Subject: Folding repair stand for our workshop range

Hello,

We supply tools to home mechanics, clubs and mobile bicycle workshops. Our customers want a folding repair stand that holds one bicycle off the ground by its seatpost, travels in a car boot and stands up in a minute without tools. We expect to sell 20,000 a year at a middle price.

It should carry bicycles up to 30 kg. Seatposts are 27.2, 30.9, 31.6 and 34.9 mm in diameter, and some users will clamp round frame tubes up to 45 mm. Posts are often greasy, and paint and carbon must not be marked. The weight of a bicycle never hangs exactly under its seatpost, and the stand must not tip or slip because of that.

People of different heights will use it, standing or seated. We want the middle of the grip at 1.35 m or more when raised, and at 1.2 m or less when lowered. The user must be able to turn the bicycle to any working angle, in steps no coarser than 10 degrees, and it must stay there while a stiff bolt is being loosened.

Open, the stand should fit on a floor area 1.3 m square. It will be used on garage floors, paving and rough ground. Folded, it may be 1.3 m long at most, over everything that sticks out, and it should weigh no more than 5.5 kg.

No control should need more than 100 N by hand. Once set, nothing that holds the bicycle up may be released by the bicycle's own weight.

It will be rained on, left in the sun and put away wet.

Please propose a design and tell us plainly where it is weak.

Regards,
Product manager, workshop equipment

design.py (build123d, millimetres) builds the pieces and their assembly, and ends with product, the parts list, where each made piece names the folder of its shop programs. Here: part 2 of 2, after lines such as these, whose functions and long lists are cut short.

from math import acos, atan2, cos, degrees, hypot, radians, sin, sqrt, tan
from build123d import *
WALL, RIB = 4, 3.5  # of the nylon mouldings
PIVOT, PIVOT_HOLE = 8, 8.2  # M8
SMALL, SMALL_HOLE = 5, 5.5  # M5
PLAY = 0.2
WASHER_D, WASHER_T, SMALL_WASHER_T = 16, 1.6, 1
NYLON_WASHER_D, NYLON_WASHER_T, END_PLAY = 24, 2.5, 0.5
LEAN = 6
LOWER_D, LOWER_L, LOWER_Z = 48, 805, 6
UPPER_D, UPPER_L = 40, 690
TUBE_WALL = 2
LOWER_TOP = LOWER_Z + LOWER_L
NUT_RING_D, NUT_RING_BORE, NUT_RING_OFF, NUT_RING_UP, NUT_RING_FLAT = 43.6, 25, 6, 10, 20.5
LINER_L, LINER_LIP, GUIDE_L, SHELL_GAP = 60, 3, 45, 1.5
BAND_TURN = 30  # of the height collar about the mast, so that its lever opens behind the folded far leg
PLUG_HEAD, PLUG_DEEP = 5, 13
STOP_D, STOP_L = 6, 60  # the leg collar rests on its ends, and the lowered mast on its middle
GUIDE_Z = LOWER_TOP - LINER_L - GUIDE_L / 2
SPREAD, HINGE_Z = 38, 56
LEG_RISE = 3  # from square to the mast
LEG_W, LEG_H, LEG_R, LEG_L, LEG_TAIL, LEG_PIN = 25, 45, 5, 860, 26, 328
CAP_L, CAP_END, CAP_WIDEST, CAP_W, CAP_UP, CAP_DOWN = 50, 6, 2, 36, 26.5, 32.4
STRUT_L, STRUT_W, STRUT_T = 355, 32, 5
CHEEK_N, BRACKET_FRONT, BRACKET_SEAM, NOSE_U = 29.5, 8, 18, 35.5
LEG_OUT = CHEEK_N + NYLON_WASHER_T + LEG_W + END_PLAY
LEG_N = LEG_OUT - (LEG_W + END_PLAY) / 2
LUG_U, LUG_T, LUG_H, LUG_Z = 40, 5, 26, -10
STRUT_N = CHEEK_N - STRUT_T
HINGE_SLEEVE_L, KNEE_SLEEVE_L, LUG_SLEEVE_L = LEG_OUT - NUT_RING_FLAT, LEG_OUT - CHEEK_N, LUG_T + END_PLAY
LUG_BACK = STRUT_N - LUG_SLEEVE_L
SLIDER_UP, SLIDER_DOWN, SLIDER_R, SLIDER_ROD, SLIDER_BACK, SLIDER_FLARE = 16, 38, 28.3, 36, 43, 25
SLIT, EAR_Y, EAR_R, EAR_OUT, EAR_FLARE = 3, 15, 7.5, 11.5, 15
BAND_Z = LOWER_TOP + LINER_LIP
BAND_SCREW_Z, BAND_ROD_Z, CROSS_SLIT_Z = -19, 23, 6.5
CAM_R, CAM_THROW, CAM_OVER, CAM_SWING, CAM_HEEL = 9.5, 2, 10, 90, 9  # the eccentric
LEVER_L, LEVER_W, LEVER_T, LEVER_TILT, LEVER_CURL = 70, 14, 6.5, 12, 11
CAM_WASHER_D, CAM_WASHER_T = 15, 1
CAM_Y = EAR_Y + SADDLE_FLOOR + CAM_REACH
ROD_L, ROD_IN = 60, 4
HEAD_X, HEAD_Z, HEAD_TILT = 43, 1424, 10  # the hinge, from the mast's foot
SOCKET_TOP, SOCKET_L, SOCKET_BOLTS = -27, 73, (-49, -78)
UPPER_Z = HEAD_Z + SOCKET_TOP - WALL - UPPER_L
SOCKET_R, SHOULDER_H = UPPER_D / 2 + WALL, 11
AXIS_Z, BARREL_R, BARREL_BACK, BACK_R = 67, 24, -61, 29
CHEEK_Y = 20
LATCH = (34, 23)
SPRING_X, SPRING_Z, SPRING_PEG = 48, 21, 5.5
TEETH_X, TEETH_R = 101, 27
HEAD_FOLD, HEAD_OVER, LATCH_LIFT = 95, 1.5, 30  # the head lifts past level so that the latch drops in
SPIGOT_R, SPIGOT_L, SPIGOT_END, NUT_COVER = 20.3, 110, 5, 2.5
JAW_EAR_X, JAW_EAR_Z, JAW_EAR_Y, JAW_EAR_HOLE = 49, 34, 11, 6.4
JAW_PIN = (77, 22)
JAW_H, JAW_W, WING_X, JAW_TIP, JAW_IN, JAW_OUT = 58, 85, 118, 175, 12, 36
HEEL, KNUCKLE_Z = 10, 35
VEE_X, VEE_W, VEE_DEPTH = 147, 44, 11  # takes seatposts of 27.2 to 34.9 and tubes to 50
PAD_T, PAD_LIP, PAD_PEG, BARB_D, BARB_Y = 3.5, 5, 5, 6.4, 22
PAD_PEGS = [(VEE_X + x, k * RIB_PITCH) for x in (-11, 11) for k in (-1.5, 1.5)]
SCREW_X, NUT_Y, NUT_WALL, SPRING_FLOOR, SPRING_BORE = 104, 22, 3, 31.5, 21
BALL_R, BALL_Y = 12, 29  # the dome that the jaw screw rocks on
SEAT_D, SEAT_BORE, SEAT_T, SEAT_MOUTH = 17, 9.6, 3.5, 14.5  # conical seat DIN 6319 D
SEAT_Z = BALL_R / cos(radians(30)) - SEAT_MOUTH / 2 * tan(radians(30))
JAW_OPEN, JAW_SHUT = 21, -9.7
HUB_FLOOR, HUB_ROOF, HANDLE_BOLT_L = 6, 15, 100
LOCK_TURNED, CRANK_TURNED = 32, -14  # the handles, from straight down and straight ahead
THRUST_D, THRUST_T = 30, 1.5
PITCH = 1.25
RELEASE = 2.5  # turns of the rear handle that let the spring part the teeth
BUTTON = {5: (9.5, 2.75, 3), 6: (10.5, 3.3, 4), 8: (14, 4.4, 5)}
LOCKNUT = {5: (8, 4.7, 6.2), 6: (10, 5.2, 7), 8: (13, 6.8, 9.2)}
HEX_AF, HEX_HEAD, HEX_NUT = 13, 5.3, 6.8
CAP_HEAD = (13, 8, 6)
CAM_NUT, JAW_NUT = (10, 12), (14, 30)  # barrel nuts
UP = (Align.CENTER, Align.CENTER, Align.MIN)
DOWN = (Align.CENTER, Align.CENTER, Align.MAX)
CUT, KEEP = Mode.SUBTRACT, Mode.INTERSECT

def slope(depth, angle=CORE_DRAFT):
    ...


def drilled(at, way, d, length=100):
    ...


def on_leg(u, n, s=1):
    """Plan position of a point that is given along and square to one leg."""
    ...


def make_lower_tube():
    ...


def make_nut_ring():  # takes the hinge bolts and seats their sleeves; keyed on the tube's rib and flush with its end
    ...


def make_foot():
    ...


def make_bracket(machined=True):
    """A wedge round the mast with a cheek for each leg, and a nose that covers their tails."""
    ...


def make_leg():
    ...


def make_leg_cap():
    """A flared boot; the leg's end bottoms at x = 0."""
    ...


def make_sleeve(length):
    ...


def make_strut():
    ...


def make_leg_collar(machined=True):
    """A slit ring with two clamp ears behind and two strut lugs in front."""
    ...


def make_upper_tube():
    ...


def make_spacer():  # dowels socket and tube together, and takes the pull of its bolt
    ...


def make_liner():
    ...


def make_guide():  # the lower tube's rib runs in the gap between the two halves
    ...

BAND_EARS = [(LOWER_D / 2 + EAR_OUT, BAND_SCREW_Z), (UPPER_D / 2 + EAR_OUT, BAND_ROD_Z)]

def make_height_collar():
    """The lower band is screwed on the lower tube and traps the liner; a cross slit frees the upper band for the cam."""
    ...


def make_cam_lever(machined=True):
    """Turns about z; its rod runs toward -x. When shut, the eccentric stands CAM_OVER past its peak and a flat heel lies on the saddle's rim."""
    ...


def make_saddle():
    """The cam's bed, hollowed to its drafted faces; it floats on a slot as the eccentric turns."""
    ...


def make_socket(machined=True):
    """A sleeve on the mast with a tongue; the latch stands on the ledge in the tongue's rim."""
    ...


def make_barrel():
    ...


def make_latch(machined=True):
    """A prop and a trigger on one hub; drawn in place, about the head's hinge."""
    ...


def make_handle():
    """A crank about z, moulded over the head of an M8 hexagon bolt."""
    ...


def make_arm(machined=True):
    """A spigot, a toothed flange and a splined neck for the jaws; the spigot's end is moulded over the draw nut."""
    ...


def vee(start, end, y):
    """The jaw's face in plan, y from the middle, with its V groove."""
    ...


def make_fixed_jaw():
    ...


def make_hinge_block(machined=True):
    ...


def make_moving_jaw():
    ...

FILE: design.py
def make_pad():
    with BuildPart() as pad:
        with BuildSketch():
            Polygon(*vee(WING_X + 2, JAW_TIP + PAD_T, JAW_IN - PAD_T), (JAW_TIP + PAD_T, JAW_IN + PAD_LIP), (JAW_TIP, JAW_IN + PAD_LIP), *vee(WING_X + 2, JAW_TIP, JAW_IN)[::-1], align=None)
        extrude(amount=JAW_W / 2, both=True)
        with Locations([Plane((x, BARB_Y, z), z_dir=(0, 1, 0)) for x, z in PAD_PEGS]):  # barbed pegs
            Cylinder(PAD_PEG / 2 + PLAY, 6, align=DOWN)
            Cone(BARB_D / 2, PAD_PEG / 2 - PLAY, 2.5, align=UP)
    return pad.part


# ---------------------------------------------------------------- springs and standard parts

LATCH_SPRING = dict(wire=0.8, outer=8, active_coils=7, free_length=27, fitted_length=AXIS_Z - BARREL_R - SPRING_Z)
JAW_SPRING = dict(wire=1.4, outer=19, active_coils=6, free_length=63, fitted_length=SPRING_FLOOR + JAW_IN)
LOCK_SPRING = dict(wire=1.6, outer=13, active_coils=12, free_length=65, fitted_length=TEETH_X - SPIGOT_L - BARREL_BACK - WALL)


def ring(outer, bore, height):
    with BuildPart() as part:
        Cylinder(outer / 2, height, align=UP)
        Cylinder(bore / 2, height, align=UP, mode=CUT)
    return part.part


def make_spring(size):  # the coil springs are drawn as their envelopes
    return ring(size["outer"], size["outer"] - 2 * size["wire"], size["fitted_length"])


def make_button_screw(d, length):
    head, height, key = BUTTON[d]
    with BuildPart() as screw:
        Cylinder(head / 2, height, align=UP)
        fillet(screw.edges().sort_by(Axis.Z)[-1], 0.85 * height)
        Cylinder(d / 2, length, align=DOWN)
        with BuildSketch(Plane.XY.offset(height)):
            RegularPolygon(key / 2, 6, major_radius=False)
        extrude(amount=-0.6 * height, mode=CUT)
    return screw.part


def make_cap_screw(length):
    head, height, key = CAP_HEAD
    with BuildPart() as screw:
        Cylinder(head / 2, height, align=UP)
        chamfer(screw.edges().sort_by(Axis.Z)[-1], 0.8)
        Cylinder(PIVOT / 2, length, align=DOWN)
        with BuildSketch(Plane.XY.offset(height)):
            RegularPolygon(key / 2, 6, major_radius=False)
        extrude(amount=-0.6 * height, mode=CUT)
    return screw.part


def make_hexagon(flats, height, bore=0, shank=0, collar=0):
    with BuildPart() as part:
        with BuildSketch():
            RegularPolygon(flats / 2, 6, major_radius=False)
        extrude(amount=height)
        if collar:
            Cylinder(0.45 * flats, collar, align=UP)
        if shank:
            Cylinder(PIVOT / 2, shank, align=DOWN)
        if bore:
            Hole(bore / 2)
    return part.part


def make_locknut(d):
    flats, height, overall = LOCKNUT[d]
    return make_hexagon(flats, height, bore=d, collar=overall)


def make_knurled_nut():  # drawn without its knurl
    with BuildPart() as nut:
        Cylinder(5, 6.5, align=UP)
        with Locations((0, 0, 6.5)):
            Cylinder(10, 5, align=UP)
        Hole(SMALL / 2)
    return nut.part


def make_barrel_nut(d, length, thread):
    with BuildPart() as nut:
        Cylinder(d / 2, length, align=DOWN)
        chamfer(nut.edges().filter_by(GeomType.CIRCLE), 0.5)
        drilled((0, 0, -length / 2), (1, 0, 0), thread)
        Box(2 * d, 1.5, 3, mode=CUT)
    return nut.part


def make_seat_washer():
    with BuildPart() as washer:
        add(ring(SEAT_D, SEAT_BORE, SEAT_T))
        Cone(SEAT_MOUTH / 2, 0, slope(SEAT_MOUTH / 2, 30), align=UP, mode=CUT)
    return washer.part


def make_spring_pin():  # ISO 8752, as driven into its holes
    with BuildPart() as pin:
        Cylinder(STOP_D / 2, STOP_L)
        chamfer(pin.edges().filter_by(GeomType.CIRCLE), 0.5)
        Hole(STOP_D / 2 - 1.2)
        Box(STOP_D, 0.5, STOP_L, align=(Align.MIN, Align.CENTER, Align.CENTER), mode=CUT)
    return pin.part


def make_tube_plug():  # its ribs grip walls of 1 to 2.5, and are drawn as they lie in the tube
    bore = UPPER_D / 2 - TUBE_WALL
    with BuildPart() as plug:
        Cylinder(UPPER_D / 2, PLUG_HEAD, align=UP)
        fillet(plug.edges().sort_by(Axis.Z)[-1], 2)
        Cylinder(bore - 1.2, PLUG_DEEP, align=DOWN)
        with Locations([(0, 0, -k * PLUG_DEEP / 4.6) for k in (1, 2, 3, 4)]):
            Cylinder(bore, 0.9, align=UP)
        Cylinder(bore - 2.8, PLUG_DEEP, align=DOWN, mode=CUT)
    return plug.part


def make_pin(d, length, align):
    with BuildPart() as pin:
        Cylinder(d / 2, length, align=align)
    return pin.part


# ---------------------------------------------------------------- places

SIDES = (-1, 1)  # near, far
MAST = Rot(0, LEAN, 0)
HEAD = MAST * Pos(HEAD_X, 0, HEAD_Z) * Rot(0, -HEAD_TILT, 0)
CLAMP = HEAD * Pos(TEETH_X, 0, AXIS_Z)


def lug_height(rise):
    """Of the struts' top pivots over the leg hinges."""
    return LEG_PIN * sin(radians(rise)) + sqrt(STRUT_L**2 - (LEG_PIN * cos(radians(rise)) - LUG_U) ** 2)


def strut_angle(rise):
    return degrees(atan2(lug_height(rise) - LEG_PIN * sin(radians(rise)), LEG_PIN * cos(radians(rise)) - LUG_U))


def nut_reach(angle):
    """From the dome's centre to the barrel nut, when the jaw is open by angle."""
    nut = Vector(*JAW_PIN) + Vector(SCREW_X - JAW_PIN[0], NUT_Y - JAW_PIN[1]).rotate(Axis.Z, angle)
    return hypot(nut.X - SCREW_X, nut.Y + BALL_Y)


def screw_turn(angle):
    """Degrees of the jaw handle that swing the jaw open by angle."""
    return (nut_reach(angle) - nut_reach(0)) / PITCH * 360


def side(s):
    return MAST * Pos(0, 0, HINGE_Z) * Rot(0, 0, s * SPREAD)


def leg(s):
    return side(s) * Rot(0, -LEG_RISE, 0)


def lug(s):
    return side(s) * Pos(LUG_U, 0, lug_height(LEG_RISE))


def knee(s):
    return leg(s) * Pos(LEG_PIN, 0, 0)


def across(place, y, way):
    """A place at y whose z looks toward way * y."""
    return place * Pos(0, y, 0) * Rot(-90 * way, 0, 0)


FOLDED_GAP = (LEG_H + CAP_HEAD[0]) / 2  # a folded leg lies on the head of its collar bolt
FOLDED_U = LEG_PIN + sqrt(STRUT_L**2 - FOLDED_GAP**2)
LEG_FOLDED = degrees(acos(LUG_U / hypot(FOLDED_U, FOLDED_GAP)) - atan2(FOLDED_GAP, FOLDED_U))
SLIDER_Z = HINGE_Z + lug_height(LEG_RISE) - LUG_Z
STOP_Z = SLIDER_Z - SLIDER_DOWN - STOP_D / 2
STOP_WAY = (cos(radians(BAND_TURN)), sin(radians(BAND_TURN)), 0)  # clear of the collar's slit and the tube's rib
SLIDER = MAST * Pos(0, 0, SLIDER_Z)
KEYED = MAST * Rot(0, 0, BAND_TURN)
BAND = KEYED * Pos(0, 0, BAND_Z)
BAND_SCREW = BAND * Pos(BAND_EARS[0][0], 0, BAND_SCREW_Z)
# The cam clamps: x runs along the rod toward the lever, y along the shut lever
CAMS = [SLIDER * Plane((-SLIDER_ROD, 0, 0), x_dir=(0, 1, 0), z_dir=(1, 0, 0)).location,
        BAND * Pos(BAND_EARS[1][0], 0, BAND_ROD_Z) * Rot(0, 0, 90) * Rot(LEVER_TILT, 0, 0)]
LOCK = HEAD * Pos(BARREL_BACK - THRUST_T, 0, AXIS_Z) * Rot(0, -90, 0) * Rot(0, 0, 180 - LOCK_TURNED)
BALL = across(CLAMP * Pos(SCREW_X, 0, 0), -BALL_Y, -1)
CRANK = BALL * Pos(0, 0, SEAT_Z + SEAT_T) * Rot(0, 0, CRANK_TURNED)
JAW_HINGE = CLAMP * Pos(*JAW_PIN, 0)
JAW_CRADLE = CLAMP * Pos(SCREW_X, NUT_Y, 0)
LATCH_PIN = HEAD * Pos(LATCH[0], 0, LATCH[1])

if __name__ == "__main__":
    leg_tube, cap, strut, liner, guide = make_leg(), make_leg_cap(), make_strut(), make_liner(), make_guide()
    lever, saddle, handle, pad, spacer = make_cam_lever(), make_saddle(), make_handle(), make_pad(), make_spacer()
    washer, nut5, nut6, nut8 = ring(WASHER_D, 8.4, WASHER_T), make_locknut(5), make_locknut(6), make_locknut(8)
    ears = [CLAMP * Pos(JAW_EAR_X, 0, z) for z in (JAW_EAR_Z, -JAW_EAR_Z)]
    socket_bolts = [MAST * Pos(0, 0, HEAD_Z + z) for z in SOCKET_BOLTS]
    assembly = Compound(children=[
        MAST * Pos(0, 0, LOWER_Z) * make_lower_tube(),  # Lower tube-1
        MAST * Pos(0, 0, HINGE_Z) * make_nut_ring(),  # Nut ring-1
        KEYED * Pos(0, 0, STOP_Z) * Rot(0, 90, 0) * make_spring_pin(),  # Stop pin-1
        MAST * make_foot(),  # Mast foot-1
        MAST * Pos(0, 0, HINGE_Z) * make_bracket(),  # Base bracket-1
        *[leg(s) * Pos(0, s * LEG_N, 0) * leg_tube for s in SIDES],  # Leg
        *[leg(s) * Pos(LEG_L - LEG_TAIL, s * LEG_N, 0) * cap for s in SIDES],  # Leg cap
        *[across(lug(s) * Rot(0, strut_angle(LEG_RISE), 0) * Pos(STRUT_L / 2, 0, 0), s * CHEEK_N, -s) * strut for s in SIDES],  # Strut
        SLIDER * make_leg_collar(),  # Leg collar-1
        *[across(side(s), s * NUT_RING_FLAT, s) * make_sleeve(HINGE_SLEEVE_L) for s in SIDES],  # Hinge sleeve

        *[across(knee(s), s * CHEEK_N, s) * make_sleeve(KNEE_SLEEVE_L) for s in SIDES],  # Pivot sleeve
        *[across(lug(s), s * STRUT_N, -s) * make_sleeve(LUG_SLEEVE_L) for s in SIDES],  # Lug sleeve
        *[across(at(s), s * n, s) * washer for at, n in ((side, LEG_OUT), (knee, LEG_OUT), (lug, CHEEK_N), (lug, LUG_BACK - WASHER_T)) for s in SIDES],  # Washer
        *[across(at(s), s * CHEEK_N, s) * ring(NYLON_WASHER_D, 13, NYLON_WASHER_T) for at in (side, knee) for s in SIDES],  # Nylon washer
        *[across(side(s), s * (LEG_OUT + WASHER_T), s) * make_button_screw(8, 50) for s in SIDES],  # Hinge bolt
        *[across(knee(s), s * (LEG_OUT + WASHER_T), s) * make_button_screw(8, 45) for s in SIDES],  # Strut bolt
        *[across(lug(s), s * (CHEEK_N + WASHER_T), s) * make_cap_screw(25) for s in SIDES],  # Collar bolt
        *[across(at(s), s * n, -s) * Rot(0, 0, 30) * nut8 for at, n in ((knee, STRUT_N), (lug, LUG_BACK - WASHER_T)) for s in SIDES],  # Locknut M8
        MAST * Pos(0, 0, UPPER_Z) * make_upper_tube(),  # Upper tube-1
        MAST * Pos(0, 0, UPPER_Z) * Rot(180, 0, 0) * make_tube_plug(),  # Tube plug-1
        *[KEYED * Pos(0, 0, GUIDE_Z) * Rot(0, 0, a) * guide for a in (90, 270)],  # Guide
        *[KEYED * Pos(0, 0, LOWER_TOP) * Rot(0, 0, a) * liner for a in (90, 270)],  # Liner
        BAND * make_height_collar(),  # Height collar-1
        across(BAND_SCREW, -EAR_Y, -1) * make_button_screw(5, 40),  # Band screw-1
        across(BAND_SCREW, EAR_Y, 1) * nut5,  # Locknut M5-1
        *[at * Pos(CAM_Y, 0, 0) * lever for at in CAMS],  # Cam lever
        *[at * Pos(CAM_Y, 0, CAM_NUT[1] / 2) * make_barrel_nut(*CAM_NUT, SMALL) for at in CAMS],  # Cam nut
        *[at * Pos(CAM_Y + ROD_IN, 0, 0) * Rot(0, 90, 0) * make_pin(SMALL, ROD_L, DOWN) for at in CAMS],  # Cam rod
        *[at * Pos(EAR_Y, 0, 0) * saddle for at in CAMS],  # Cam saddle
        *[at * Pos(-EAR_Y, 0, 0) * Rot(0, -90, 0) * ring(CAM_WASHER_D, 5.3, CAM_WASHER_T) for at in CAMS],  # Cam washer
        *[at * Pos(-EAR_Y - CAM_WASHER_T, 0, 0) * Rot(0, -90, 0) * make_knurled_nut() for at in CAMS],  # Knurled nut

        MAST * Pos(HEAD_X, 0, HEAD_Z) * make_socket(),  # Head socket-1
        *[at * Pos(-SOCKET_R, 0, 0) * Rot(0, 90, 0) * spacer for at in socket_bolts],  # Socket spacer
        *[at * Pos(s * SOCKET_R, 0, 0) * Rot(0, 90 * s, 0) * ring(10, 5.3, SMALL_WASHER_T) for s in SIDES for at in socket_bolts],  # Washer M5
        *[at * Pos(-SOCKET_R - SMALL_WASHER_T, 0, 0) * Rot(0, -90, 0) * make_button_screw(5, 60) for at in socket_bolts],  # Socket bolt
        *[at * Pos(SOCKET_R + SMALL_WASHER_T, 0, 0) * Rot(0, 90, 0) * Rot(0, 0, 30) * nut5 for at in socket_bolts],  # Locknut M5
        HEAD * make_barrel(),  # Barrel-1
        across(HEAD, -CHEEK_Y, -1) * make_button_screw(8, 50),  # Hinge bolt-3
        across(HEAD, CHEEK_Y, 1) * nut8,  # Locknut M8-5
        HEAD * make_latch(),  # Fold latch-1
        across(LATCH_PIN, -CHEEK_Y, 1) * make_pin(PIVOT, 2 * CHEEK_Y, UP),  # Latch pin-1
        HEAD * Pos(SPRING_X, 0, SPRING_Z) * make_spring(LATCH_SPRING),  # Latch spring-1
        *[at * handle for at in (LOCK, CRANK)],  # Handle
        *[at * Pos(0, 0, HUB_FLOOR) * make_hexagon(HEX_AF, HEX_HEAD, shank=HANDLE_BOLT_L) for at in (LOCK, CRANK)],  # Handle bolt
        LOCK * Pos(0, 0, -THRUST_T) * ring(THRUST_D, 8.4, THRUST_T),  # Thrust washer-1
        CLAMP * Plane.YZ.offset(SPIGOT_END - SPIGOT_L).location * make_hexagon(HEX_AF, HEX_NUT, bore=PIVOT),  # Draw nut-1
        CLAMP * make_arm(),  # Clamp arm-1
        CLAMP * Pos(-SPIGOT_L, 0, 0) * Rot(0, -90, 0) * make_spring(LOCK_SPRING),  # Lock spring-1
        CLAMP * Rot(180, 0, 0) * make_fixed_jaw(),  # Fixed jaw-1
        CLAMP * make_hinge_block(),  # Hinge block-1
        *[across(at, s * JAW_EAR_Y, s) * ring(12, 6.4, WASHER_T) for s in SIDES for at in ears],  # Washer M6
        *[across(at, -JAW_EAR_Y - WASHER_T, -1) * make_button_screw(6, 35) for at in ears],  # Ear screw
        *[across(at, JAW_EAR_Y + WASHER_T, 1) * nut6 for at in ears],  # Locknut M6
        CLAMP * make_moving_jaw(),  # Moving jaw-1
        JAW_HINGE * Pos(0, 0, KNUCKLE_Z - 0.1) * make_button_screw(8, 80),  # Jaw bolt-1
        JAW_HINGE * Pos(0, 0, 0.1 - KNUCKLE_Z) * Rot(180, 0, 0) * nut8,  # Locknut M8-6
        *[CLAMP * Rot(a, 0, 0) * pad for a in (180, 0)],  # Jaw pad
        BALL * Pos(0, 0, SEAT_Z) * make_seat_washer(),  # Seat washer-1
        BALL * Pos(0, 0, SPRING_FLOOR - BALL_Y - 1.5 * PLAY) * Rot(180, 0, 0) * nut8,  # Locknut M8-7
        BALL * Pos(0, 0, -nut_reach(JAW_OPEN) - JAW_NUT[0] / 2) * Rot(180, 0, 0) * nut8,  # Locknut M8-8
        JAW_CRADLE * Pos(0, 0, JAW_NUT[1] / 2) * Rot(0, 0, 90) * make_barrel_nut(*JAW_NUT, PIVOT),  # Jaw nut-1
        across(CLAMP * Pos(SCREW_X, 0, 0), JAW_IN, -1) * make_spring(JAW_SPRING),  # Jaw spring-1
    ])

    def made(folder, material, finish):
        return {"folder": folder, "material": material, "finish": finish}

    def unit(name, grams, thread=None):
        return {"bought": name, "material": "mild steel S235", "finish": "zinc steel", "grams": grams, **({"threads": [thread]} if thread else {})}

    def cross_thread(nut, d, pitch):
        return {"male": False, "d": d, "pitch": pitch, "from": [-nut[0] / 2, 0, -nut[1] / 2], "to": [nut[0] / 2, 0, -nut[1] / 2]}

    def spot(place, x=0, y=0, z=0):
        return list((place * Pos(x, y, z)).position)

    def way(place, x, y, z):
        return list((place * Pos(x, y, z)).position - place.position)

    def copies(name, *numbers):
        return [f"{name}-{n}" for n in numbers]

    def hinge(name, on, moves, place, axis, **more):
        return {"name": name, "type": "hinge", "on": on, "moves": moves, "at": spot(place), "axis": way(place, *axis), **more}

    NYLON, TUBE, BLACK, RUBBER = "PA6-GF30", "aluminium 6063-T6", "#1c1c1e plastic", ("rubber EPDM", "black rubber")
    ANODISED = "#141416 anodised"
    BLACK_ZINC = "#1c1c1e zinc flake steel"  # ISO 10683, with a black top coat
    NAMES = ("near", "far")
    RATED, OFF_CENTRE = 294, 200  # a bicycle of 30 kg, and how far its weight lies from the seatpost
    GRIP, HAND = 700, 150  # newtons between the jaws, and on a lever
    COLLAR_LIFT = 520  # newtons with which the struts push the leg collar up under the rated load
    COLLAR_TRAVEL = lug_height(LEG_FOLDED) - lug_height(LEG_RISE)
    STROKE = UPPER_Z - PLUG_HEAD - STOP_Z - STOP_D / 2
    DRAW_THREAD = BARREL_BACK - THRUST_T - HUB_FLOOR + HANDLE_BOLT_L - (TEETH_X - SPIGOT_L + SPIGOT_END)
    UPWARD = way(MAST, 0, 0, 1)

    def put(names, place=MAST, toward=(0, 0, 1), travel=30):
        return {"put": names if isinstance(names, list) else [names], "from": way(place, *toward), "travel": travel}

    def cam_joint(n, name, on):
        return hinge(name, on, name, CAMS[n - 1] * Pos(CAM_Y, 0, 0), (0, 0, -1), range=[0, CAM_SWING], holds_by=[f"Cam lever-{n}", f"Cam saddle-{n}"])

    def cam_steps(n):
        at = CAMS[n - 1]
        return [{"group": f"cam {n}", "steps": [{"put": [f"Cam lever-{n}"]}, put(f"Cam nut-{n}", at, (0, 0, 1), 20), put(f"Cam rod-{n}", at, (-1, 0, 0), 20), put(f"Cam saddle-{n}", at, (-1, 0, 0), ROD_L)]},
                put(f"@cam {n}", at, (1, 0, 0), ROD_L), put(f"Cam washer-{n}", at, (-1, 0, 0), 15), put(f"Knurled nut-{n}", at, (-1, 0, 0), 15)]

    def leg_steps(n, s):
        out, back = (side(s), (0, s, 0)), (side(s), (0, -s, 0))
        return [put([f"Hinge sleeve-{n}", f"Lug sleeve-{n}"], *out, 20), put(f"Strut-{n}", *out, 20), put(f"Washer-{n + 4}", *out, 10), put(f"Collar bolt-{n}", *out),
                put(f"Washer-{n + 6}", *back, 12), put(f"Locknut M8-{n + 2}", *back, 12), put(copies("Nylon washer", n, n + 2), *out),
                {"group": f"leg {n}", "steps": [{"put": [f"Leg-{n}"]}, put(f"Leg cap-{n}", leg(s), (1, 0, 0), CAP_L), put(f"Pivot sleeve-{n}", *out)]},
                put(f"@leg {n}", *out, 40), put(copies("Washer", n, n + 2), *out, 10), put([f"Hinge bolt-{n}", f"Strut bolt-{n}"], *out, 55), put(f"Locknut M8-{n}", *back, 15)]

    product = {
        "name": "Folding bicycle repair stand",
        "yearly": 20000,
        "pieces": {
            "Lower tube": made("lower_tube", TUBE, ANODISED),
            "Upper tube": made("upper_tube", TUBE, ANODISED),
            "Leg": made("leg", TUBE, ANODISED),
            "Strut": made("strut", "aluminium 5052-H32", ANODISED),
            "Hinge sleeve": made("hinge_sleeve", "mild steel S235", "zinc steel"),
            "Pivot sleeve": made("sleeve", "mild steel S235", "zinc steel"),
            "Lug sleeve": made("lug_sleeve", "mild steel S235", "zinc steel"),
            "Socket spacer": made("spacer", "mild steel S235", "zinc steel"),
            "Nut ring": {**made("nut_ring", "aluminium 6061-T6", "aluminium"), "threads": [
                {"male": False, "d": PIVOT, "pitch": PITCH, "from": [*on_leg(0, NUT_RING_FLAT, s), 0], "to": [*on_leg(0, NUT_RING_FLAT - 1.5 * PIVOT, s), 0]} for s in SIDES]},
            "Mast foot": made("foot", *RUBBER),
            "Leg cap": made("leg_cap", *RUBBER),
            "Jaw pad": made("pad", "rubber NBR", "black rubber"),  # bears the grease on a seatpost
            "Base bracket": made("bracket", NYLON, BLACK),
            "Leg collar": made("leg_collar", NYLON, BLACK),
            "Height collar": made("height_collar", NYLON, BLACK),
            "Head socket": made("socket", NYLON, BLACK),
            "Barrel": made("barrel", NYLON, BLACK),
            "Fold latch": made("latch", NYLON, BLACK),
            "Handle": made("handle", NYLON, BLACK),
            "Clamp arm": made("arm", NYLON, BLACK),
            "Fixed jaw": made("fixed_jaw", NYLON, BLACK),
            "Hinge block": made("hinge_block", NYLON, BLACK),
            "Moving jaw": made("moving_jaw", NYLON, BLACK),
            "Liner": made("liner", "acetal (POM)", BLACK),
            "Guide": made("guide", "acetal (POM)", BLACK),
            "Cam lever": made("cam_lever", "aluminium A380", "black paint"),
            "Cam saddle": made("saddle", "acetal (POM)", BLACK),
            "Lock spring": made("lock_spring", "spring steel", "blackened steel"),
            "Latch spring": made("latch_spring", "spring steel", "blackened steel"),
            "Jaw spring": made("jaw_spring", "spring steel", "blackened steel"),
            "Washer": {"bought": "ISO7089 M8", "finish": BLACK_ZINC},
            "Washer M5": {"bought": "ISO7089 M5", "finish": BLACK_ZINC},
            "Washer M6": {"bought": "ISO7089 M6", "finish": BLACK_ZINC},
            "Nylon washer": {"bought": "NYLON M12", "finish": BLACK},
            "Hinge bolt": {"bought": "ISO7380 M8x50", "finish": "zinc steel"},
            "Strut bolt": {"bought": "ISO7380 M8x45", "finish": "zinc steel"},
            "Collar bolt": {"bought": "ISO4762 M8x25", "finish": BLACK_ZINC},
            "Jaw bolt": {"bought": "ISO7380 M8x80", "finish": BLACK_ZINC},
            "Band screw": {"bought": "ISO7380 M5x40", "finish": "zinc steel"},
            "Socket bolt": {"bought": "ISO7380 M5x60", "finish": "zinc steel"},
            "Ear screw": {"bought": "ISO7380 M6x35", "finish": "zinc steel"},
            "Handle bolt": {"bought": f"ISO4017 M8x{HANDLE_BOLT_L}", "finish": "zinc flake steel"},
            "Locknut M5": {"bought": "ISO7040 M5"},
            "Locknut M6": {"bought": "ISO7040 M6"},
            "Locknut M8": {"bought": "ISO7040 M8", "finish": BLACK_ZINC},
            "Draw nut": {"bought": "ISO4032 M8"},
            "Knurled nut": {"bought": "DIN466 M5", "finish": BLACK_ZINC},
            "Cam rod": {"bought": f"ROD M5x{ROD_L}"},
            "Latch pin": {**unit("grooved pin ISO 8742 8 x 40, centre grooves, cold-drawn steel", 15.8), "material": "free-cutting steel 11SMnPb30"},  # drawn without its ridges, which are 8.3 across and bite into the latch
            "Stop pin": {**unit(f"slotted spring pin ISO 8752 {STOP_D} x {STOP_L}, heavy duty, 26 kN", 8.2), "material": "spring steel", "finish": BLACK_ZINC},
            "Tube plug": {**unit("tube end plug or cap, plug for tube dia. 40 x 1-2.5", 7.1), "material": "polyethylene", "finish": "black plastic"},
            "Cam nut": unit("cross dowel barrel nut M5, 10 x 12, slotted, steel", 6.2, cross_thread(CAM_NUT, SMALL, 0.8)),
            "Jaw nut": unit("cross dowel barrel nut M8, 14 x 30, slotted, steel", 31, cross_thread(JAW_NUT, PIVOT, PITCH)),
            "Cam washer": unit("large or penny washer ISO7093 M5, 15 x 1, zinc steel", 1.2),
            "Thrust washer": unit("large or penny washer M8, 30 x 1.5, zinc steel", 7.7),
            "Seat washer": unit("conical seat washer DIN 6319 D 9.6, 17 x 3.5", 3.7),
        },
        "bodies": {
            "frame": ["Lower tube-1"],
            "collar": ["Leg collar-1", "Cam rod-1", "Cam nut-1", "Cam saddle-1", "Cam washer-1", "Knurled nut-1"],  # the saddles are drawn without their float
            **{f"{name} leg": [f"Leg-{n}", f"Leg cap-{n}"] for n, name in enumerate(NAMES, 1)},
            **{f"{name} strut": [*[f"{part}-{n}" for part in ("Strut", "Strut bolt", "Collar bolt", "Pivot sleeve", "Lug sleeve")], f"Nylon washer-{n + 2}",
                                 *copies("Locknut M8", n, n + 2), *copies("Washer", n + 2, n + 4, n + 6)] for n, name in enumerate(NAMES, 1)},
            "leg lever": ["Cam lever-1"],
            "height lever": ["Cam lever-2"],
            "mast": ["Upper tube-1", "Tube plug-1", "Head socket-1", *copies("Guide", 1, 2), *copies("Socket spacer", 1, 2), *copies("Socket bolt", 1, 2), *copies("Washer M5", 1, 2, 3, 4), *copies("Locknut M5", 2, 3)],
            "barrel": ["Barrel-1", "Hinge bolt-3", "Locknut M8-5", "Latch spring-1", "Lock spring-1"],
            "latch": ["Fold latch-1", "Latch pin-1"],
            "clamp": ["Clamp arm-1", "Draw nut-1", "Fixed jaw-1", "Hinge block-1", "Jaw pad-1", "Jaw bolt-1", "Locknut M8-6", "Jaw spring-1", *copies("Ear screw", 1, 2), *copies("Washer M6", 1, 2, 3, 4), *copies("Locknut M6", 1, 2)],
            "lock handle": ["Handle-1", "Handle bolt-1", "Thrust washer-1"],  # the washer need not turn with the handle
            "jaw": ["Moving jaw-1", "Jaw pad-2"],
            "jaw nut": ["Jaw nut-1"],
            "jaw handle": ["Handle-2", "Handle bolt-2", "Seat washer-1", *copies("Locknut M8", 7, 8)],  # the seat washer only rocks with the screw
        },
        "joins": [
            ["Mast foot-1", "Lower tube-1", "press"], ["Leg cap-1", "Leg-1", "press"], ["Leg cap-2", "Leg-2", "press"],
            ["Height collar-1", "Lower tube-1", "clamp"], ["Latch pin-1", "Fold latch-1", "press"], ["Stop pin-1", "Lower tube-1", "press"], ["Tube plug-1", "Upper tube-1", "press"],
            ["Locknut M8-8", "Handle bolt-2", "glue"],  # high-strength thread locker on the stop nut
            ["Handle-1", "Handle bolt-1", "overmould"], ["Handle-2", "Handle bolt-2", "overmould"], ["Clamp arm-1", "Draw nut-1", "overmould"],
            *[[f"{screw}-{n}", nut.format(n), "glue"] for screw, nut in (("Hinge bolt", "Nut ring-1"), ("Cam rod", "Cam nut-{}")) for n in (1, 2)],  # thread locker
            ["Jaw pad-1", "Fixed jaw-1", "press"], ["Jaw pad-2", "Moving jaw-1", "press"],  # squeezed pegs with barbs
        ],
        "joints": [
            cam_joint(1, "leg lever", "collar"),
            {"name": "legs", "type": "slide", "on": "frame", "moves": "collar", "at": spot(SLIDER), "axis": UPWARD, "range": [0, COLLAR_TRAVEL],
             "after": {"leg lever": CAM_SWING}, "holds_by": ["Leg collar-1", "Lower tube-1"], "lifted": True},
            *[hinge(f"{name} leg", "frame", f"{name} leg", side(s) * Pos(0, s * LEG_N, 0), (0, -1, 0)) for name, s in zip(NAMES, SIDES)],
            *[hinge(f"{name} strut", "collar", f"{name} strut", lug(s) * Pos(0, s * (CHEEK_N - STRUT_T / 2), 0), (0, 1, 0)) for name, s in zip(NAMES, SIDES)],
            cam_joint(2, "height lever", "frame"),
            {"name": "height", "type": "slide", "on": "frame", "moves": "mast", "at": spot(BAND), "axis": UPWARD, "range": [-STROKE, 0],
             "after": {"height lever": CAM_SWING}, "holds_by": ["Height collar-1", "Upper tube-1"]},
            hinge("latch", "barrel", "latch", LATCH_PIN, (0, -1, 0), range=[0, LATCH_LIFT]),
            hinge("fold", "mast", "barrel", HEAD, (0, 1, 0), range=[-HEAD_OVER, HEAD_FOLD], after={"latch": LATCH_LIFT}, holds_by=["Fold latch-1", "Head socket-1"]),
            {"name": "lock", "type": "screw", "on": "clamp", "moves": "lock handle", "at": spot(CLAMP), "axis": way(CLAMP, -1, 0, 0), "pitch": PITCH, "range": [0, 360 * DRAW_THREAD / PITCH], "comes_out": True},
            # The clamp turns without end, and slides as far as the lock is backed off
            {"name": "clamp", "type": "turn-slide", "on": "barrel", "moves": "clamp", "at": spot(CLAMP, -SPIGOT_L / 2), "axis": way(CLAMP, 1, 0, 0),
             "range": {"slide": [0, RELEASE * PITCH], "turn": [-180, 180]}, "after": {"lock": 360 * RELEASE, "clamp.slide": RELEASE * PITCH}, "holds_by": ["Clamp arm-1", "Barrel-1"]},
            hinge("jaw", "clamp", "jaw", JAW_HINGE, (0, 0, 1)),
            hinge("jaw nut", "jaw", "jaw nut", JAW_CRADLE, (0, 0, 1)),
            {"name": "jaw screw", "type": "screw", "on": "jaw nut", "moves": "jaw handle", "at": spot(JAW_CRADLE), "axis": way(CLAMP, 0, -1, 0), "pitch": PITCH,
             "range": [screw_turn(JAW_SHUT), screw_turn(JAW_OPEN)]},
        ],
        "loops": [
            *[{"between": [f"{name} strut", f"{name} leg"], "at": spot(knee(s), 0, s * LEG_N), "axis": way(side(s), 0, 1, 0)} for name, s in zip(NAMES, SIDES)],
            {"between": ["jaw handle", "clamp"], "type": "ball", "at": spot(BALL)},
        ],
        "stops": [
            *[{"joint": name, "at": at, "between": [f"Cam lever-{n}", f"{stop}-{n}"]}
              for n, name in enumerate(("leg lever", "height lever"), 1) for at, stop in ((0, "Cam saddle"), (CAM_SWING, "Cam rod"))],
            {"joint": "legs", "at": 0, "between": ["Leg collar-1", "Stop pin-1"]},
            {"joint": "legs", "at": COLLAR_TRAVEL, "between": ["Leg-1", "Collar bolt-1"]},
            {"joint": "height", "at": 0, "between": ["Guide-1", "Liner-1"]},
            {"joint": "height", "at": -STROKE, "between": ["Tube plug-1", "Stop pin-1"]},
            {"joint": "latch", "at": 0, "between": ["Fold latch-1", "Head socket-1"]},
            {"joint": "latch", "at": LATCH_LIFT, "between": ["Fold latch-1", "Barrel-1"]},
            {"joint": "fold", "at": -HEAD_OVER, "between": ["Barrel-1", "Head socket-1"]},
            {"joint": "fold", "at": HEAD_FOLD, "between": ["Barrel-1", "Head socket-1"]},
            {"joint": "jaw screw", "at": screw_turn(JAW_OPEN), "between": ["Locknut M8-8", "Jaw nut-1"]},
            {"joint": "jaw screw", "at": screw_turn(JAW_SHUT), "between": ["Jaw pad-2", "Jaw pad-1"]},
        ],
        "springs": [
            {"copy": "Latch spring-1", "from": ["latch", spot(HEAD, SPRING_X, 0, SPRING_Z)], "to": ["barrel", spot(HEAD, SPRING_X, 0, AXIS_Z - BARREL_R)]},
            {"copy": "Jaw spring-1", "from": ["jaw", spot(CLAMP, SCREW_X, JAW_IN)], "to": ["clamp", spot(CLAMP, SCREW_X, -SPRING_FLOOR)]},
            {"copy": "Lock spring-1", "from": ["clamp", spot(CLAMP, -SPIGOT_L)], "to": ["barrel", spot(HEAD, BARREL_BACK + WALL, 0, AXIS_Z)]},
        ],
        "order": [
            {"put": ["Lower tube-1"]},

            put("Leg collar-1", MAST, (0, 0, -1), 320), put("Stop pin-1", KEYED, (-1, 0, 0), STOP_L), put("Base bracket-1", MAST, (0, 0, -1), 80), put("Nut ring-1", MAST, (0, 0, -1), 70),
            *leg_steps(1, -1), *leg_steps(2, 1), put("Mast foot-1", MAST, (0, 0, -1)), *cam_steps(1),
            {"group": "slider", "steps": [{"put": ["Upper tube-1"]}, put("Tube plug-1", MAST, (0, 0, -1)), put("Guide-1", KEYED, (-1, 0, 0)), put("Guide-2", KEYED, (1, 0, 0))]},
            put("@slider", travel=130),
            *[{"put": [f"Liner-{n}"], "path": [way(MAST, 0, 0, LINER_L + 5), way(KEYED, 30 * s, 0, 0)]} for n, s in enumerate(SIDES, 1)],
            put("Height collar-1", travel=UPPER_L), put("Band screw-1", KEYED, (0, -1, 0), 45), put("Locknut M5-1", KEYED, (0, 1, 0), 12), *cam_steps(2),
            put("Head socket-1", travel=SOCKET_L), put(copies("Socket spacer", 1, 2), MAST, (-1, 0, 0), 50), put(copies("Washer M5", 1, 2), MAST, (-1, 0, 0), 10),
            put(copies("Socket bolt", 1, 2), MAST, (-1, 0, 0), 65), put(copies("Washer M5", 3, 4), MAST, (1, 0, 0), 12), put(copies("Locknut M5", 2, 3), MAST, (1, 0, 0), 10),
            {"group": "head", "steps": [{"put": ["Barrel-1"]}, put("Latch spring-1", HEAD, (0, 0, -1), 80), put("Fold latch-1", HEAD, (0, 0, -1), 70), put("Latch pin-1", HEAD, (0, -1, 0), 45)]},
            put("@head", HEAD, (0, 0, 1), 80), put("Hinge bolt-3", HEAD, (0, -1, 0), 55), put("Locknut M8-5", HEAD, (0, 1, 0), 12),
            # The handles and the arm come out of the mould with their bolts and nut in them; here they are put on
            *[{"group": name, "steps": [{"put": [f"Handle bolt-{n}"]}, put(f"Handle-{n}", at), put(washer, at, (0, 0, -1), HANDLE_BOLT_L)]}
              for n, name, washer, at in ((1, "lock handle", "Thrust washer-1", LOCK), (2, "jaw handle", "Seat washer-1", CRANK))],
            {"group": "jaw", "steps": [{"put": ["Moving jaw-1"]}, put("Jaw pad-2", CLAMP, (0, -1, 0)), put("Jaw nut-1", CLAMP, (0, 0, 1), 50)]},
            {"group": "clamp", "steps": [
                {"put": ["Draw nut-1"]}, put("Clamp arm-1", CLAMP, (1, 0, 0)), put("Fixed jaw-1", CLAMP, (0, -1, 0)), put("Jaw pad-1", CLAMP, (0, 1, 0)),
                put("Hinge block-1", CLAMP, (0, 1, 0)), put(copies("Washer M6", 1, 2), CLAMP, (0, -1, 0)), put(copies("Ear screw", 1, 2), CLAMP, (0, -1, 0), 40),
                put(copies("Washer M6", 3, 4), CLAMP, (0, 1, 0)), put(copies("Locknut M6", 1, 2), CLAMP, (0, 1, 0), 12),
                put("@jaw handle", CLAMP, (0, -1, 0), 100), put("Locknut M8-7", CLAMP, (0, 1, 0), 90), put("Jaw spring-1", CLAMP, (0, 1, 0), 90),
                put("@jaw", CLAMP, (0, 1, 0), 50), put("Jaw bolt-1", CLAMP, (0, 0, 1), 85), put("Locknut M8-6", CLAMP, (0, 0, -1), 15),
                put("Locknut M8-8", CLAMP, (0, 1, 0), 20)]},
            put("Lock spring-1", CLAMP, (1, 0, 0), TEETH_X - BARREL_BACK), put("@clamp", CLAMP, (1, 0, 0), SPIGOT_L + 5), put("@lock handle", CLAMP, (-1, 0, 0), HANDLE_BOLT_L),
        ],

        "show": [
            {"move": {"jaw screw": screw_turn(JAW_OPEN)}, "seconds": 1.2},
            {"move": {"jaw screw": 0}, "seconds": 1},
            {"move": {"lock": 360 * RELEASE}, "seconds": 0.6},
            {"move": {"clamp.slide": RELEASE * PITCH}, "seconds": 0.2},
            {"move": {"clamp.turn": -90}, "seconds": 0.8},
            {"move": {"height lever": CAM_SWING, "leg lever": CAM_SWING, "latch": LATCH_LIFT}, "seconds": 0.5},
            {"move": {"height": -STROKE, "fold": HEAD_FOLD, "legs": COLLAR_TRAVEL}, "seconds": 1.6},
        ],
        "carries": [{"on": copies("Jaw pad", 1, 2), "newtons": RATED}],
        "spec": {
            "grams": 4500,
            "work": [{"drive": "jaw screw", "by": "hand", "out": "jaw", "travel": JAW_OPEN - JAW_SHUT, "newtons": GRIP * (VEE_X - JAW_PIN[0])}],
            "loads": [{"joint": "clamp.turn", "newton_metres": RATED * OFF_CENTRE / 1000}, {"joint": "legs", "newtons": COLLAR_LIFT}, {"joint": "height", "newtons": RATED},
                      *[{"joint": name, "newtons": HAND} for name in ("leg lever", "height lever")]],
        },
    }
